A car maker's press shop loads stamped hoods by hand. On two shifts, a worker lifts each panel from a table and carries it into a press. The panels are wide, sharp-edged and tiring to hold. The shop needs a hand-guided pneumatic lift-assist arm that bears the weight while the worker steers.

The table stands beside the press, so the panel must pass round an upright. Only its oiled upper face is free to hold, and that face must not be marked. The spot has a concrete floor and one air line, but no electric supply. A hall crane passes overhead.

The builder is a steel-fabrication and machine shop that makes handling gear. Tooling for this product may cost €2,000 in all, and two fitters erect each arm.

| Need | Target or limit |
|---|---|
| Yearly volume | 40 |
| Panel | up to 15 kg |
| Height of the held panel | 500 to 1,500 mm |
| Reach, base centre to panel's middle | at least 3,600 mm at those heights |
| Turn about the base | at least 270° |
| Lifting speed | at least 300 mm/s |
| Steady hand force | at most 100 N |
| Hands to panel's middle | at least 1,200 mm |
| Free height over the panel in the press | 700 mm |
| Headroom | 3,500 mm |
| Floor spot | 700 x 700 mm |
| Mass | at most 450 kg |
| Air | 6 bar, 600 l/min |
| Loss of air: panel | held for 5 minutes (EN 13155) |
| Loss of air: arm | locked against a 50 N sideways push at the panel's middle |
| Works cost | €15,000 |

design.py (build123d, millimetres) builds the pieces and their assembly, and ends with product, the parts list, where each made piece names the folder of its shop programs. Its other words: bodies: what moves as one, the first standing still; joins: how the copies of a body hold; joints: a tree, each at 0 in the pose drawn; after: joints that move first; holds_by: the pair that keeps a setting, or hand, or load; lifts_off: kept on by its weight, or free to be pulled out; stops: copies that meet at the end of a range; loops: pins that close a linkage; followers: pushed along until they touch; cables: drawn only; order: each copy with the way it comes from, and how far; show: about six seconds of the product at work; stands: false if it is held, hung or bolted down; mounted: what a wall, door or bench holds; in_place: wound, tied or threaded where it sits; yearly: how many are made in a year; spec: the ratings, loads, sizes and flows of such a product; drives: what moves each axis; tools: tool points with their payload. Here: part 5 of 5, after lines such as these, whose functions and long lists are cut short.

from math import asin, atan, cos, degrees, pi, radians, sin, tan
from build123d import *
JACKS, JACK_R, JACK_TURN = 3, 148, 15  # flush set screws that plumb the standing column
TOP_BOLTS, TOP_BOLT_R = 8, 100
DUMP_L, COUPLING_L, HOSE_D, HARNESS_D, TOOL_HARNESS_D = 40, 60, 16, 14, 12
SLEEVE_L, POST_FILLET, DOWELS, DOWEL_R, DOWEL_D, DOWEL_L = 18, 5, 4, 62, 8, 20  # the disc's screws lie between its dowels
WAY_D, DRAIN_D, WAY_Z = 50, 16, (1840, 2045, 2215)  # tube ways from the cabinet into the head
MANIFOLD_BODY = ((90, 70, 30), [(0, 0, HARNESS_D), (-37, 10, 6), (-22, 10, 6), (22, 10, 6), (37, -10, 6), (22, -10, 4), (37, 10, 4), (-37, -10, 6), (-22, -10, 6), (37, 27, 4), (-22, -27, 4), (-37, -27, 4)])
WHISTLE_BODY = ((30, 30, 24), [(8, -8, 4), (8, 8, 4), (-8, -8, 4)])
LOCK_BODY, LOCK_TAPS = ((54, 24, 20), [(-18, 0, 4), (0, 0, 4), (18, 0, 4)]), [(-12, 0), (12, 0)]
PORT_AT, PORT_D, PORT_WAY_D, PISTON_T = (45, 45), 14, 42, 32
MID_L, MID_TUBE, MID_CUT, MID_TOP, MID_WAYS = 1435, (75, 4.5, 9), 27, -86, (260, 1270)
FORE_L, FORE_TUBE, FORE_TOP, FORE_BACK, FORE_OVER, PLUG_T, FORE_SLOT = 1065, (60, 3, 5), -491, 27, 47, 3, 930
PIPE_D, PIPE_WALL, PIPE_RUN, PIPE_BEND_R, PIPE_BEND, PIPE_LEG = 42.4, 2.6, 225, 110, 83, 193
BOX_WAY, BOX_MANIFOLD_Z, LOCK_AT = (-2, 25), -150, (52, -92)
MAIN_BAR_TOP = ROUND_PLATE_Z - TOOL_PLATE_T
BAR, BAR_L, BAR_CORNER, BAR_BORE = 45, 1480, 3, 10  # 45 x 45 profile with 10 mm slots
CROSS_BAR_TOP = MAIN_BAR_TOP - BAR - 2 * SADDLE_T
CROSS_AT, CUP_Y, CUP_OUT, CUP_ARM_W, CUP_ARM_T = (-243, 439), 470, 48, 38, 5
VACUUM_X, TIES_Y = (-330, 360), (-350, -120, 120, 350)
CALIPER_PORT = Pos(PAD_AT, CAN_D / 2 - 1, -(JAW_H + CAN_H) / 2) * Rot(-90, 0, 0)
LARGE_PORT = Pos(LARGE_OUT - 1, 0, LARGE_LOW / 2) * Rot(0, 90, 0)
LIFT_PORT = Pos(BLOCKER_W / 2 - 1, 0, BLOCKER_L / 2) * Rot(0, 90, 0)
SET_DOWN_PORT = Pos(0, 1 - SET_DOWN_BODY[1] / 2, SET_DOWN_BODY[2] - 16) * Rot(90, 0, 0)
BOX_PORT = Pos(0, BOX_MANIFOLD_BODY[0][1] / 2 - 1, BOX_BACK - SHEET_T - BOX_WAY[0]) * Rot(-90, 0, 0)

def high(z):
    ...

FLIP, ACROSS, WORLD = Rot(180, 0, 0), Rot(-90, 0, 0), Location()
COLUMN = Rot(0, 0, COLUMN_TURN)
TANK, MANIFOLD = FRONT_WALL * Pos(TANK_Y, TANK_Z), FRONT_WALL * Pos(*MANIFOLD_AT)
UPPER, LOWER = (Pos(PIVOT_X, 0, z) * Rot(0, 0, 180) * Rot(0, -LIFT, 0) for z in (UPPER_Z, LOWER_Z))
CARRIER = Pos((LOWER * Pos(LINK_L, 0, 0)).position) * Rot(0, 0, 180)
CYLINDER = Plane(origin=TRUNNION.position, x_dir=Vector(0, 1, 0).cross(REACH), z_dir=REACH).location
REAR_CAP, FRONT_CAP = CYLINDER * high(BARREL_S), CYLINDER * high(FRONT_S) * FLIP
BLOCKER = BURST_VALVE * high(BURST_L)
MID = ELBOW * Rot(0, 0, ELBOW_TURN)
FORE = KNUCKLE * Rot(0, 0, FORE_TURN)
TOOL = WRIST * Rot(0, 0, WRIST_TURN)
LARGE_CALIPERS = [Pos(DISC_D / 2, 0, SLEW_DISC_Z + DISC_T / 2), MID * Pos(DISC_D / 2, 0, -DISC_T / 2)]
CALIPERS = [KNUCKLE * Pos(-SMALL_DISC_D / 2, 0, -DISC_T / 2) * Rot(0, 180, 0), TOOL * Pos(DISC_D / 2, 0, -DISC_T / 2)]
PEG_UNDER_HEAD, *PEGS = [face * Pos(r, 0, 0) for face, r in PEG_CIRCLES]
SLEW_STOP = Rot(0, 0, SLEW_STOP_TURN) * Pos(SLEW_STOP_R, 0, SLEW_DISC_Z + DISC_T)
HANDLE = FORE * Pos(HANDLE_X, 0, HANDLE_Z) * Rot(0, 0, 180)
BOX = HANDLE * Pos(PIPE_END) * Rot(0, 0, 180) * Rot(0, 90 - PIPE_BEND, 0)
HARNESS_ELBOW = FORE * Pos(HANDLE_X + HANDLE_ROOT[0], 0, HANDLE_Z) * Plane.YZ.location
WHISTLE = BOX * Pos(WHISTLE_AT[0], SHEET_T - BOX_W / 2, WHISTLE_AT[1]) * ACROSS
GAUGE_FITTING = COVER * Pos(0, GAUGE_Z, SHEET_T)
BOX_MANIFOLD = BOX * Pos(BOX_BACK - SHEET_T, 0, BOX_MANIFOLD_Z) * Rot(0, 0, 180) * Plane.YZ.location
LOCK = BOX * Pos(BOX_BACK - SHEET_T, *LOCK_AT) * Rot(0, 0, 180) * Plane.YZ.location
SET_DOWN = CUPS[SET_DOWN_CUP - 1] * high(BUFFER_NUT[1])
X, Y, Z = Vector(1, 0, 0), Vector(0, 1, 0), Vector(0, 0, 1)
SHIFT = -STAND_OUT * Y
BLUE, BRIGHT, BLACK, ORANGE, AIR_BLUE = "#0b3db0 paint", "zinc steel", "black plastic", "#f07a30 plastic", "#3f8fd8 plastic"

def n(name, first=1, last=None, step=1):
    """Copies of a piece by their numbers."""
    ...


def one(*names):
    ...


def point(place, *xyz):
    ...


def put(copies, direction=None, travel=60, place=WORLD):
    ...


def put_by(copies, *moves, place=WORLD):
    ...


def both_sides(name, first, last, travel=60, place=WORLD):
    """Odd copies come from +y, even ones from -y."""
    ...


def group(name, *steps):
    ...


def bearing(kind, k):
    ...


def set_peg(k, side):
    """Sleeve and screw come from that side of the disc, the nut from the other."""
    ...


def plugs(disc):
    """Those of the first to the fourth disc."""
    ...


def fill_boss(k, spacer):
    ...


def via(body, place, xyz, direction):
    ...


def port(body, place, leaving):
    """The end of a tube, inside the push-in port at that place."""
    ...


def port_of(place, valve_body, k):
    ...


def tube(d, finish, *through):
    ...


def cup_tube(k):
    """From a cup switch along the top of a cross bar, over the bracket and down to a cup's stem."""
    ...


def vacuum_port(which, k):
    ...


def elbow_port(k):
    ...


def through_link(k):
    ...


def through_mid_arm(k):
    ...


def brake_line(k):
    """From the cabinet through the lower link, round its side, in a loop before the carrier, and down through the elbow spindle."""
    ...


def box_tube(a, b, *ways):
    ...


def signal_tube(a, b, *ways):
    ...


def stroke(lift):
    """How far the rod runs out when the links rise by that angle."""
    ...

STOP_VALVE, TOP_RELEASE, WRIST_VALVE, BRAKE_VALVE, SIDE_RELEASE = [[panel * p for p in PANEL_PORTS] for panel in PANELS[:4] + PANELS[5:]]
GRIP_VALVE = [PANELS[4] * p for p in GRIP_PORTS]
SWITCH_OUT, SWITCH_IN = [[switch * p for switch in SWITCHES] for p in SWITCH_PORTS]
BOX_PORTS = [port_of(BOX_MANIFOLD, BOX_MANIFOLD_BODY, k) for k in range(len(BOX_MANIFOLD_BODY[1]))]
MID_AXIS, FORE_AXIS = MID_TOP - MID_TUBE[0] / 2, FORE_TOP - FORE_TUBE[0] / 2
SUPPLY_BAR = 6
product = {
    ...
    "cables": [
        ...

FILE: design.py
        tube(HARNESS_D, "black rubber", port("head", port_of(MANIFOLD, MANIFOLD_BODY, 0), True), via("head", WORLD, (205, 0, 1996), (0.1, 0, 1)), via("head", WORLD, (171, 0, 2058), (-1, 0, 0.5)),
             via("head", WORLD, (40, 0, WAY_Z[1] + 3), -X), *through_link(2), via("carrier", CARRIER, (-95, 0, -200), -Z),
             via("carrier", CARRIER, (-60, 20, -440), (0.5, 0.2, -1)), via("mid arm", MID, (70, 0, -430), (1, 0, 0.3)), *through_mid_arm(1),
             via("forearm", FORE, (35, 60, -330), (0, -0.5, -1)), via("forearm", FORE, (80, -25, -420), (1, -0.7, -0.9)), via("forearm", FORE, (153, -52, -540), -Z),
             via("forearm", FORE, (28, -52, -650), -X), via("forearm", FORE, (-98, -40, -540), Z), via("forearm", FORE, (-55, -12, -410), (0.45, 0.15, 1)), port("forearm", elbow_port(0), False)),
        tube(HARNESS_D, "black rubber", via("forearm", HARNESS_ELBOW, (0, 0, -4), -Z), via("forearm", HANDLE, (PIPE_RUN, 0, 0), X),
             via("forearm", HANDLE * Pos(PIPE_RUN, 0, -PIPE_BEND_R) * Rot(0, PIPE_BEND / 2, 0), (0, 0, PIPE_BEND_R), X), via("forearm", BOX, (0, 0, PIPE_LEG), -Z),
             via("forearm", BOX, (BOX_WAY[0], 0, -10), -Z), port("forearm", BOX_MANIFOLD * BOX_PORT, False)),
        box_tube(BOX_PORTS[0], STOP_VALVE[1], ((-50, 58, -112), Z)),
        box_tube(STOP_VALVE[0], port_of(LOCK, LOCK_BODY, 0), ((-58, 72, -84), (1, 0.2, -1))),
        box_tube(port_of(LOCK, LOCK_BODY, 1), BOX_PORTS[1], ((-40, 45, -114), (-0.2, -0.3, -1))),
        box_tube(BOX_PORTS[2], BRAKE_VALVE[1], ((-70, 17, -118), (-0.5, 0, 1))),
        box_tube(BRAKE_VALVE[0], BOX_PORTS[8], ((-92, 24, -125), -Z)),
        box_tube(BOX_PORTS[6], WRIST_VALVE[1], ((-42, -56, -112), Z)),
        box_tube(WRIST_VALVE[0], BOX_PORTS[5], ((-56, -45, -112), -Z)),
        box_tube(BOX_PORTS[4], GRIP_VALVE[1], ((-74, -20, -125), (-1, -0.1, 1))),
        box_tube(GRIP_VALVE[0], BOX_PORTS[9], ((-90, -15, -130), -Z)),
        box_tube(GRIP_VALVE[2], SIDE_RELEASE[1], ((-79, -12, -95), Y), ((-80, 12, -135), -Z)),
        box_tube(SIDE_RELEASE[0], TOP_RELEASE[0], ((-116, -10, -125), (0, -1, 1))),
        box_tube(TOP_RELEASE[1], BOX_PORTS[7], ((-105, -20, -80), (0, 1, -0.4)), ((-75, 42, -148), (1, 0.3, -0.5))),
        box_tube(BOX_PORTS[3], GAUGE_FITTING * high(11), ((-68, 0, -95), (-0.3, 0, 1))),

        box_tube(BOX_PORTS[10], port_of(WHISTLE, WHISTLE_BODY, 0), ((-65, -30, -155), (-1, -1, 0))),
        box_tube(BOX_PORTS[11], port_of(WHISTLE, WHISTLE_BODY, 1), ((-60, -38, -166), (-1, -0.7, 0))),
        box_tube(port_of(WHISTLE, WHISTLE_BODY, 2), port_of(LOCK, LOCK_BODY, 2), ((-60, 5, -112), (0.5, 0.6, 1))),
        tube(6, ORANGE, *brake_line(1), via("mid arm", MID, (200, 70, -150), (1, 0.1, 1)), via("mid arm", MID, (275, 35, -55), (0, -0.7, 1)), port("mid arm", LARGE_CALIPERS[1] * LARGE_PORT, False)),
        tube(6, ORANGE, *brake_line(0), *through_mid_arm(0),
             via("mid arm", MID, (MID_WAYS[1] + 20, 40, MID_AXIS - 68), (0.4, 1, 0)), via("mid arm", MID, (MID_L - 100, 75, -60), Z),
             via("mid arm", CALIPERS[0] * CALIPER_PORT, (0, 0, 22), -Z), port("mid arm", CALIPERS[0] * CALIPER_PORT, False)),
        # The tool's harness hangs in a loop of 630 mm, which lasts for the wrist's whole turn.
        tube(TOOL_HARNESS_D, "black rubber", port("forearm", elbow_port(1), True), via("forearm", FORE, (-56, 14, -406), (-0.7, 0, -1)), via("forearm", FORE, (-121, 16, -432), (-1, 0, -0.1)),
             via("forearm", FORE, (-181, 8, -501), (0.1, -0.2, -1)), via("forearm", FORE, (-137, 0, FORE_AXIS - 27), (1, 0, -0.2)), via("forearm", FORE, (-FORE_BACK - 20, 0, FORE_AXIS), X),
             via("forearm", FORE, (FORE_SLOT - 62, 0, FORE_AXIS + 11), X), via("forearm", FORE, (FORE_SLOT - 5, 5, FORE_AXIS - 32), (0.4, 0.4, -1)), via("forearm", FORE, (FORE_SLOT, 57, FORE_AXIS - 82), (0.1, 1, -0.6)),
             via("tool", TOOL, (-135, 190, 20), (0, 1, -0.6)), via("tool", TOOL, (-165, 235, -55), (-0.6, 0, -0.8)), via("tool", TOOL, (-240, 140, -88), (-0.5, -1, 0)),
             via("tool", TOOL, (-291, 41, -123), (-0.3, -0.6, -1)), port("tool", vacuum_port(0, 3), False)),
        tube(6, "black rubber", port("tool", vacuum_port(0, 2), True), via("tool", TOOL, (-293, 23, -115), (1, -0.5, 0.4)), via("tool", TOOL, (-215, 45, -118), (1, 0.9, 0)),
             via("tool", TOOL, (-60, 135, -125), X), via("tool", TOOL, (95, 125, -65), (1, -0.6, 0.4)), via("tool", CALIPERS[1] * CALIPER_PORT, (0, 0, 30), -Z), port("tool", CALIPERS[1] * CALIPER_PORT, False)),
        tube(8, ORANGE, port("tool", vacuum_port(0, 1), True), via("tool", TOOL, (VACUUM_X[0] - 8, 63, MAIN_BAR_TOP + 52), (1, 0.7, 0.1)), via("tool", TOOL, (-225, 76, MAIN_BAR_TOP + 42), (1, 0, -0.6)),
             via("tool", TOOL, (-140, 72, MAIN_BAR_TOP - 10), X),
             via("tool", TOOL, (230, 72, MAIN_BAR_TOP - 10), X), via("tool", TOOL, (VACUUM_X[1] - 56, 54, MAIN_BAR_TOP + 36), (1, -0.6, -0.1)), port("tool", vacuum_port(1, 1), False)),
        *[cup_tube(k) for k in range(4)],
        signal_tube(vacuum_port(1, 0), SWITCH_IN[3], ((VACUUM_X[1] + 30, 75, MAIN_BAR_TOP + 48), Y), ((VACUUM_X[1] + 30, 135, MAIN_BAR_TOP + 6), -Z)),
        *[signal_tube(SWITCH_OUT[k], SWITCH_IN[k - 1], ((VACUUM_X[k // 2], 118, MAIN_BAR_TOP - BAR / 2), -X)) for k in (3, 1)],
        signal_tube(SWITCH_OUT[2], SWITCH_IN[1], ((VACUUM_X[1] - 55, 120, MAIN_BAR_TOP - BAR / 2), -X), ((180, 72, MAIN_BAR_TOP - 20), -X), ((-150, 72, MAIN_BAR_TOP - 20), -X),
                    ((VACUUM_X[0] + 55, 120, MAIN_BAR_TOP - BAR / 2), -X)),
        signal_tube(SWITCH_OUT[0], vacuum_port(0, 0), ((VACUUM_X[0] - 36, 135, MAIN_BAR_TOP + 6), Z), ((VACUUM_X[0] - 32, 75, MAIN_BAR_TOP + 42), (0.2, -1, 0))),
        tube(8, "black rubber", port("tool", vacuum_port(0, 4), True), via("tool", TOOL, (-364, 8, MAIN_BAR_TOP + 60), (0.7, -1, 0.3)), via("tool", TOOL, (-302, -8, MAIN_BAR_TOP + 43), (1, 0.4, -0.6)),
             via("tool", TOOL, (CROSS_AT[0] - 8, 60, CROSS_BAR_TOP + 37), (0.4, 0.9, -1)), via("tool", TOOL, (CROSS_AT[0], TIES_Y[2] - 5, CROSS_BAR_TOP - 6), Y), via("tool", TOOL, (CROSS_AT[0], TIES_Y[3] + 5, CROSS_BAR_TOP - 6), Y),
             via("tool", TOOL, (CROSS_AT[0] + 8, 398, CROSS_BAR_TOP + 32), (0.7, 0.4, 1)), port("tool", SET_DOWN * SET_DOWN_PORT, False)),
    ],
    "order": [
        put(n("Anchor", 1, 6)),
        group("base", put("Base plate-1"), put("Base ring-1", -Z), put("Base skirt-1", -Z)),
        put("@base", Z, 200),
        group("column", put("Foot flange-1"), put("Column pipe-1", Z), put("Top flange-1", Z), put("Air socket-1", X, place=COLUMN), put(n("Jack screw", 1, JACKS), Z),
              *[put(f"{name}-{k + 1}", X, 40, COLUMN * Rot(0, 0, 30 + 60 * k)) for name in ("Foot gusset", "Top gusset") for k in range(6)]),
        # When the arm hangs, the jack screws plumb the slew axis from above; shims go under the foot flange, and the nuts clamp flange, plate and ring to the floor.
        put("@column", Z, 100), put(n("Anchor washer", 1, 6), Z), put(n("Anchor nut", 1, 6), Z),
        put("Nipple-1", X, place=COLUMN), put(one("Filter body", "Filter knob", "Filter bowl", "Filter drain"), X, place=COLUMN), put("Inlet elbow-1", X, place=COLUMN), put("Dump valve-1", -Z),
        put("Hose coupling-1", -Z),

        group("slew post", put("Slew post-1"), put(n("Disc dowel", 1, DOWELS), Z)),
        put("@slew post", Z), put(n("Slew washer", 1, TOP_BOLTS), Z), put(n("Slew bolt", 1, TOP_BOLTS), Z), put("Slew disc-1", Z, 150), put(n("Collar screw", 1, DOWELS), Z), put("Seal sleeve-1", Z, 150),
        group("slew hub", put("Slew hub-1"), put("Hub flange-1", Z), put(bearing("Slew", 1), -Z), put("Slew seal-1", -Z), put(bearing("Slew", 2), Z)),
        group("head", put("Head floor-1"), put("Slew stop-1", -Z), put("Head back-1", Z), *both_sides("Head side", 1, 2), *both_sides("Head screw", 1, 6), put("Head roof-1", Z), put(n("Head front", 1, 2), -X),
              put(n("Screw block", 1, 2), Y), put(n("Screw block", 3, 4), -Y), put_by("@slew hub", 70 * Z, -220 * X), put(n("Hub bolt", 1, 8), -Z), *both_sides("Large bumper", 1, 2, 20, SLEW_STOP)),
        put("@head", Z, 150), put_by("Slew locknut-1", 30 * Z, -180 * X), put_by("Slew cap-1", 30 * Z, -180 * X), put(n("Cap screw", 1, 3), Z),
        put(one("Large caliper") + n("Large pad", 1, 2), X, 100), put("Large shim-1", X), put(n("Caliper bolt", 1, 2), -Z, 120),
        put("Slew peg-1", X, 80, PEG_UNDER_HEAD), put("Slew peg screw-1", -Z, 45), put(plugs(1), -Z, 20),

        group("cabinet", put("Cabinet-1"), put(n("Hinge pin half", 1, 2), Y), put("Floor grommet-1", Z, 20),
              put_by(one("Pilot relay", "Check valve", "Selector valve", "Lowering valve") + n("Regulator", 1, 2), -10 * Y, 200 * X), put(n("Relay screw", 1, 4) + n("Valve screw", 1, 9), Y)),
        put("@cabinet", X), put(n("Cabinet screw", 1, 4), X, 220), put(n("Wall grommet", 1, 3), -X, 30), put("Reservoir-1", X, 220), put(n("Reservoir screw", 1, 2), X, 220),
        put_by("Manifold-1", 10 * X, -20 * Y, 220 * X), put(n("Manifold screw", 1, 2), -X),
        group("warning reservoir", put("Warning reservoir-1"), put("Warning check valve-1", Y, 20)),
        put("@warning reservoir", X, 120), put(one("Set-down selector", "Door catch") + n("Regulator", 3), X, 120), put(n("Valve screw", 10, 17), -Y),
        group("door", put("Cabinet door-1"), put(n("Hinge door half", 1, 2), Y), put("Door pull-1", X), put(n("Pull screw", 1, 2), X), put(n("Pull nut", 1, 2), -X)),
        put_by("@door", 30 * Z, 60 * X),

        # The links pass through the cylinder's window and rise between the head's front plates, a little aside to pass the collars.
        group("upper link", put("Upper link-1"), put("Root boss-1", -X, place=UPPER), put("Tip boss-1", X, place=UPPER), *both_sides("Rod bracket", 1, 2, place=UPPER),
              *fill_boss(1, "Root spacer-1"), *fill_boss(5, "Tip spacer-1"), put("Reserve fitting-1", Y, 20, UPPER)),
        put_by(n("Root collar", 1, 2), -114 * Y, -200 * X), put_by("@upper link", SHIFT, -330 * Z, -200 * X), put("Root pin-1", Y, 300), put("Root bush-1", -Y),
        group("lower link", put("Lower link-1"), put("Root boss-2", -X, place=LOWER), put("Tip boss-2", X, place=LOWER), *fill_boss(3, "Root spacer-2"), *fill_boss(7, "Tip spacer-2"),
              put(n("Link grommet", 1, 2), -Z, 20, LOWER)),
        put_by("@lower link", SHIFT, -200 * Z, -200 * X, -100 * Z), put("Root pin-2", Y, 300), put("Root bush-2", -Y), put_by("Eye collar-1", -30 * Y, -100 * Z),
        *both_sides("Levelling plate", 1, 2), put("Bracket tie-1", -X, 120, UPPER), *both_sides("Tie screw", 1, 8, place=UPPER),
        *[put(n(name, first, 4, 2), side, 70) for name in ("Levelling nut", "Levelling screw") for first, side in ((1, X), (2, -X))],

        group("trunnion", put("Cylinder seat-1"), put("Trunnion eye-1", -Z, place=CYLINDER), put(one("Trunnion ring", "Trunnion ball"), -Y, 40)),
        group("cylinder", put(one("Barrel", "Rear cap", "Front cap", "Piston rod") + n("Tie rod", 1, 4)), put("@trunnion", -Z, place=CYLINDER), put(n("Seat screw", 1, 4), -Z, 100, CYLINDER),
              put("Burst valve-1", -Z, 100, CYLINDER), put("Blocking valve-1", -Z, place=CYLINDER), put("Breather-1", Z, place=CYLINDER),
              put("Rod nut-1", Z, 80, CYLINDER), put(one("Rod eye", "Rod eye ball"), Z, place=CYLINDER)),
        put_by("Trunnion collar-1", -75 * Y, -200 * X), put_by("@cylinder", SHIFT, 58 * Z, -80 * X, 180 * Z, -320 * X, place=CYLINDER), put("Trunnion pin-1", Y, 300), put("Trunnion bush-1", -Y, 140),
        *both_sides("Trunnion flange", 1, 2), put(n("Trunnion screw", 1, 4), Y), put(n("Trunnion screw", 5, 8), -Y), put("Rod pin-1", Y, 120), put("Eye spacer-1", -Y),

        group("elbow disc", put("Swivel disc-1"), put(plugs(2), Z, 20)),
        group("carrier", put("Elbow housing-1"), *both_sides("Carrier plate", 1, 2, place=CARRIER), put(bearing("Elbow", 1), -Z), put("Elbow seal-1", -Z), put(bearing("Elbow", 2), Z, 150),
              put(n("Tip collar", 1, 2), -Y, 20), put(n("Swivel dowel", 1, 4), -Z, 20),
              put("@elbow disc", -Z), put(n("Disc screw", 1, 6), -Z), *set_peg(1, -Z)),
        put_by("@carrier", -SHIFT, -150 * X), put(n("Tip pin", 1, 2), Y, 160), put(n("Tip bush", 1, 2), -Y), *both_sides("End washer", 1, 12), *both_sides("Pin screw", 1, 12),

        group("mid arm", put("Mid arm-1"), put("Mid hub-1", -X, place=MID), put("Forearm housing-1", X, place=MID), put(one("Elbow caliper post", "Arm caliper post") + n("Arm stop", 1, 2), Z),
              put(n("Drag post", 1, 2), -Y, place=MID), *both_sides("Large bumper", 3, 4, 12, MID), *both_sides("Small bumper", 1, 2, 12, MID),
              put(n("Drag screw", 1, 2), -Z), put(n("Drag nut", 1, 2), -Z), put(n("Drag spring", 1, 2), Z, 80), put(n("Drag pad", 1, 2), Z),
              put("Elbow spindle-1", -Z, 340), put(n("Elbow screw", 1, 4), -Z), put(bearing("Forearm", 1), -Z), put("Forearm seal-1", -Z), put(bearing("Forearm", 2), Z),
              put(n("Arm grommet", 1, 2), -Z, 20)),
        put("@mid arm", -Z, 200), put("Elbow locknut-1", Z, 130), put("Elbow cap-1", Z, 100), put(n("Cap screw", 4, 6), Z, 120),
        put(n("Large caliper", 2) + n("Large pad", 3, 4), X, 100, MID), put("Large shim-2", Y, 80, MID), put(n("Caliper bolt", 3, 4), Z, 120),

        group("forearm", put("Forearm tube-1"), put("Rear plug-1", -X, place=FORE), put("Tip plug-1", X, place=FORE), put("Wrist housing-1", -Z), put("Forearm post-1", Z), put("Post cap-1", Z),
              *both_sides("Knee plate", 1, 2, place=FORE), *both_sides("Handle cheek", 1, 2, place=FORE), put("Forearm grommet-1", -X, 20, FORE), put("Wrist grommet-1", -Z, 20),
              put("Forearm spindle-1", Z), put(n("Post screw", 1, 6), Z)),
        put("@forearm", -Z, 200), put("Small locknut-1", Z), put("Forearm top seal-1", Z),
        group("forearm disc", put("Forearm disc-1"), *set_peg(2, -Z), put(plugs(3), Z, 20)),
        put("@forearm disc", Z), put("Disc hub-1", Z), put("Cross pin-1", -X, 70, FORE), put(n("Disc hub screw", 1, 4), Z),
        put(one("Caliper") + n("Brake pad", 1, 2), -X, 100, MID), put("Caliper shim-1", Y, place=MID), put(n("Caliper screw", 1, 2), Z, 70),

        group("cover", put("Box cover-1"), put("Gauge fitting-1", X, place=BOX), put("Vacuum gauge-1", -X, place=BOX)),
        group("handle", put("Box shell-1"), put("Button side-1", Y, place=BOX), put("Box side-1", -Y, place=BOX), put("Handle pipe-1", Z, place=BOX), put("Handle root-1", X, place=FORE), put("Handle fin-1", Z),
              *both_sides("Handle guard", 1, 2, place=BOX), put(n("Grip lug", 1, 2), -Z, place=BOX), put("Grip-1", -X, place=BOX), put("Box grommet-1", -Z, 20, BOX),
              put_by(n("Clinch nut", 1, 6, 2), -10 * Y, -60 * X, place=BOX), put_by(n("Clinch nut", 2, 6, 2), 10 * Y, -60 * X, place=BOX),
              put(one("Box manifold", "Lock valve"), -X, 200, BOX), put(n("Valve screw", 18, 21), X, place=BOX), put_by("Whistle-1", 10 * Y, -200 * X, place=BOX), put("Valve screw-22", -Y, 20, BOX),
              put_by(n("Panel valve", 4, 5), -12 * Y, -200 * X, place=BOX), put_by("Grip valve-1", 12 * Y, -200 * X, place=BOX), *[put_by(f"Panel valve-{k}", -12 * Z, -200 * X, place=BOX) for k in (1, 3, 2)],
              put(one("Stop button", "Release button", "Selector knob"), Z, 40, BOX), put(["Release button-2", "Selector knob-2"], Y, 20, BOX), put("Grip knob-1", -Y, 20, BOX),
              put("Harness elbow-1", X, place=FORE), put("@cover", -X, place=BOX), *both_sides("Cover screw", 1, 6, 20, BOX)),
        put("@handle", -X, 100, FORE), *both_sides("Handle screw", 1, 4, place=FORE),

        group("wrist disc", put("Swivel disc-2"), put("Wrist seal-1", -Z), *set_peg(3, -Z), put(plugs(4), Z, 20)),
        group("wrist", put("Wrist spindle-1"), put("@wrist disc", Z, 100), *[put([f"Wrist inner ring-{k}", f"Wrist outer ring-{k}"], Z) for k in (1, 2)], put("Small locknut-2", Z)),
        put(n("Swivel dowel", 5, 8), -Z, 20), put("@wrist", -Z, 80), put(n("Disc screw", 7, 12), -Z), put("Wrist hub-1", -Z), put(n("Hub screw", 1, 4), -Z, 70),
        *[group(f"cross clamp {k}", put(f"Saddle-{k}"), put(f"Saddle-{k + 2}", -Z)) for k in (1, 2)],
        *[group(f"cup bracket {k}", put(f"Saddle-{k + 4}"), put(f"Cup arm-{k}", Z)) for k in range(1, 5)],
        *[group(f"cross bar {k}", put(f"Frame bar-{k + 1}"), put(n("T-nut", 2 * k + 3, 2 * k + 4) + n("T-nut", 4 * k + 5, 4 * k + 8), Y, 1300, TOOL),
                put(f"@cup bracket {2 * k - 1}", Z), put(f"@cup bracket {2 * k}", Z), put(n("Saddle screw", 4 * k + 5, 4 * k + 8, 2), X, 30, TOOL), put(n("Saddle screw", 4 * k + 6, 4 * k + 8, 2), -X, 30, TOOL),
                put(f"Bar cap-{2 * k + 1}", -Y, 30, TOOL), put(f"Bar cap-{2 * k + 2}", Y, 30, TOOL)) for k in (1, 2)],
        group("tool plate", put("Tool plate-1"), put("Wrist caliper post-1", Z), put(n("Sunk screw", 1, 2), -Z)),
        group("round plate", put("Round plate-1"), put("Wrist stop-1", Z), put(n("Stop screw", 1, 2), -Z), *both_sides("Small bumper", 3, 4, 20, TOOL)),
        group("frame", put("Frame bar-1"), put(n("T-nut", 1, 4) + n("T-nut", 17, 22), X, 1200, TOOL), put("Bar cap-1", X, 30, TOOL), put("Bar cap-2", -X, 30, TOOL),
              put("@cross clamp 1", -Z), put("@cross clamp 2", -Z), *both_sides("Saddle screw", 1, 4, 30, TOOL), put("@cross bar 1", -Z), put("@cross bar 2", -Z),
              put(n("Saddle screw", 5, 8, 2), X, 30, TOOL), put(n("Saddle screw", 6, 8, 2), -X, 30, TOOL),
              *[put([f"Buffer body-{k}", f"Buffer stem-{k}"], -Z) for k in range(1, 5)], put(n("Buffer nut", 1, 4), Z), put(one("Set-down valve", "Set-down plunger"), Z),
              *[put([f"Swivel socket-{k}", f"Swivel ball-{k}"], -Z) for k in range(1, 5)], put(n("Suction cup", 1, 4), -Z),
              put(one("Ejector", "Distributor"), Y, place=TOOL), put(n("Block screw", 1, 2), Y, place=TOOL), put(n("Cup valve", 1, 4), Y, place=TOOL), put(n("Cup switch", 1, 4), Y, place=TOOL),
              {"put": n("Cable tie", 1, 8), "in_place": "tied"},
              put("@tool plate", Z), put(n("Tool screw", 1, 4), Z), put("@round plate", Z), put(n("Standoff", 1, 4), Z)),
        put("@frame", -Z, 150), put(n("Standoff screw", 1, 4), -Z, 110),
        put(n("Caliper", 2) + n("Brake pad", 3, 4), Y, 150, TOOL), put("Caliper shim-2", Y, place=TOOL), put(n("Caliper screw", 3, 4), Z, 70),
    ],
    "show": [
        {"move": {"lift": stroke(-9)}, "seconds": 0.7},
        {"move": {f"cup {k}": 15 for k in range(1, 5)}, "seconds": 0.3},
        {"move": {"lift": stroke(22), **{f"cup {k}": 0 for k in range(1, 5)}}, "seconds": 1.3},
        {"move": {"slew": 40, "elbow": -45, "forearm": -50, "wrist": 90}, "seconds": 1.7},
        {"move": {"lift": stroke(-12)}, "seconds": 1.2},
        {"move": {f"cup {k}": 15 for k in range(1, 5)}, "seconds": 0.3},
        {"move": {"lift": 0, "slew": 0, "elbow": 0, "forearm": 0, "wrist": 0, **{f"cup {k}": 0 for k in range(1, 5)}}, "seconds": 1.5},
    ],
    "stands": False,
    "mounted": n("Anchor", 1, 6) + one("Base ring", "Base skirt"),  # the floor holds the anchors; ring and skirt only stand on it
    "spec": {"grams": 380000,
             "flows": [{"of": "air", "bar": SUPPLY_BAR, "in": point(BLOCKER * LIFT_PORT, 0, 0, 4), "out": point(REAR_CAP, *PORT_AT, 40), "bore": 12}]},
}
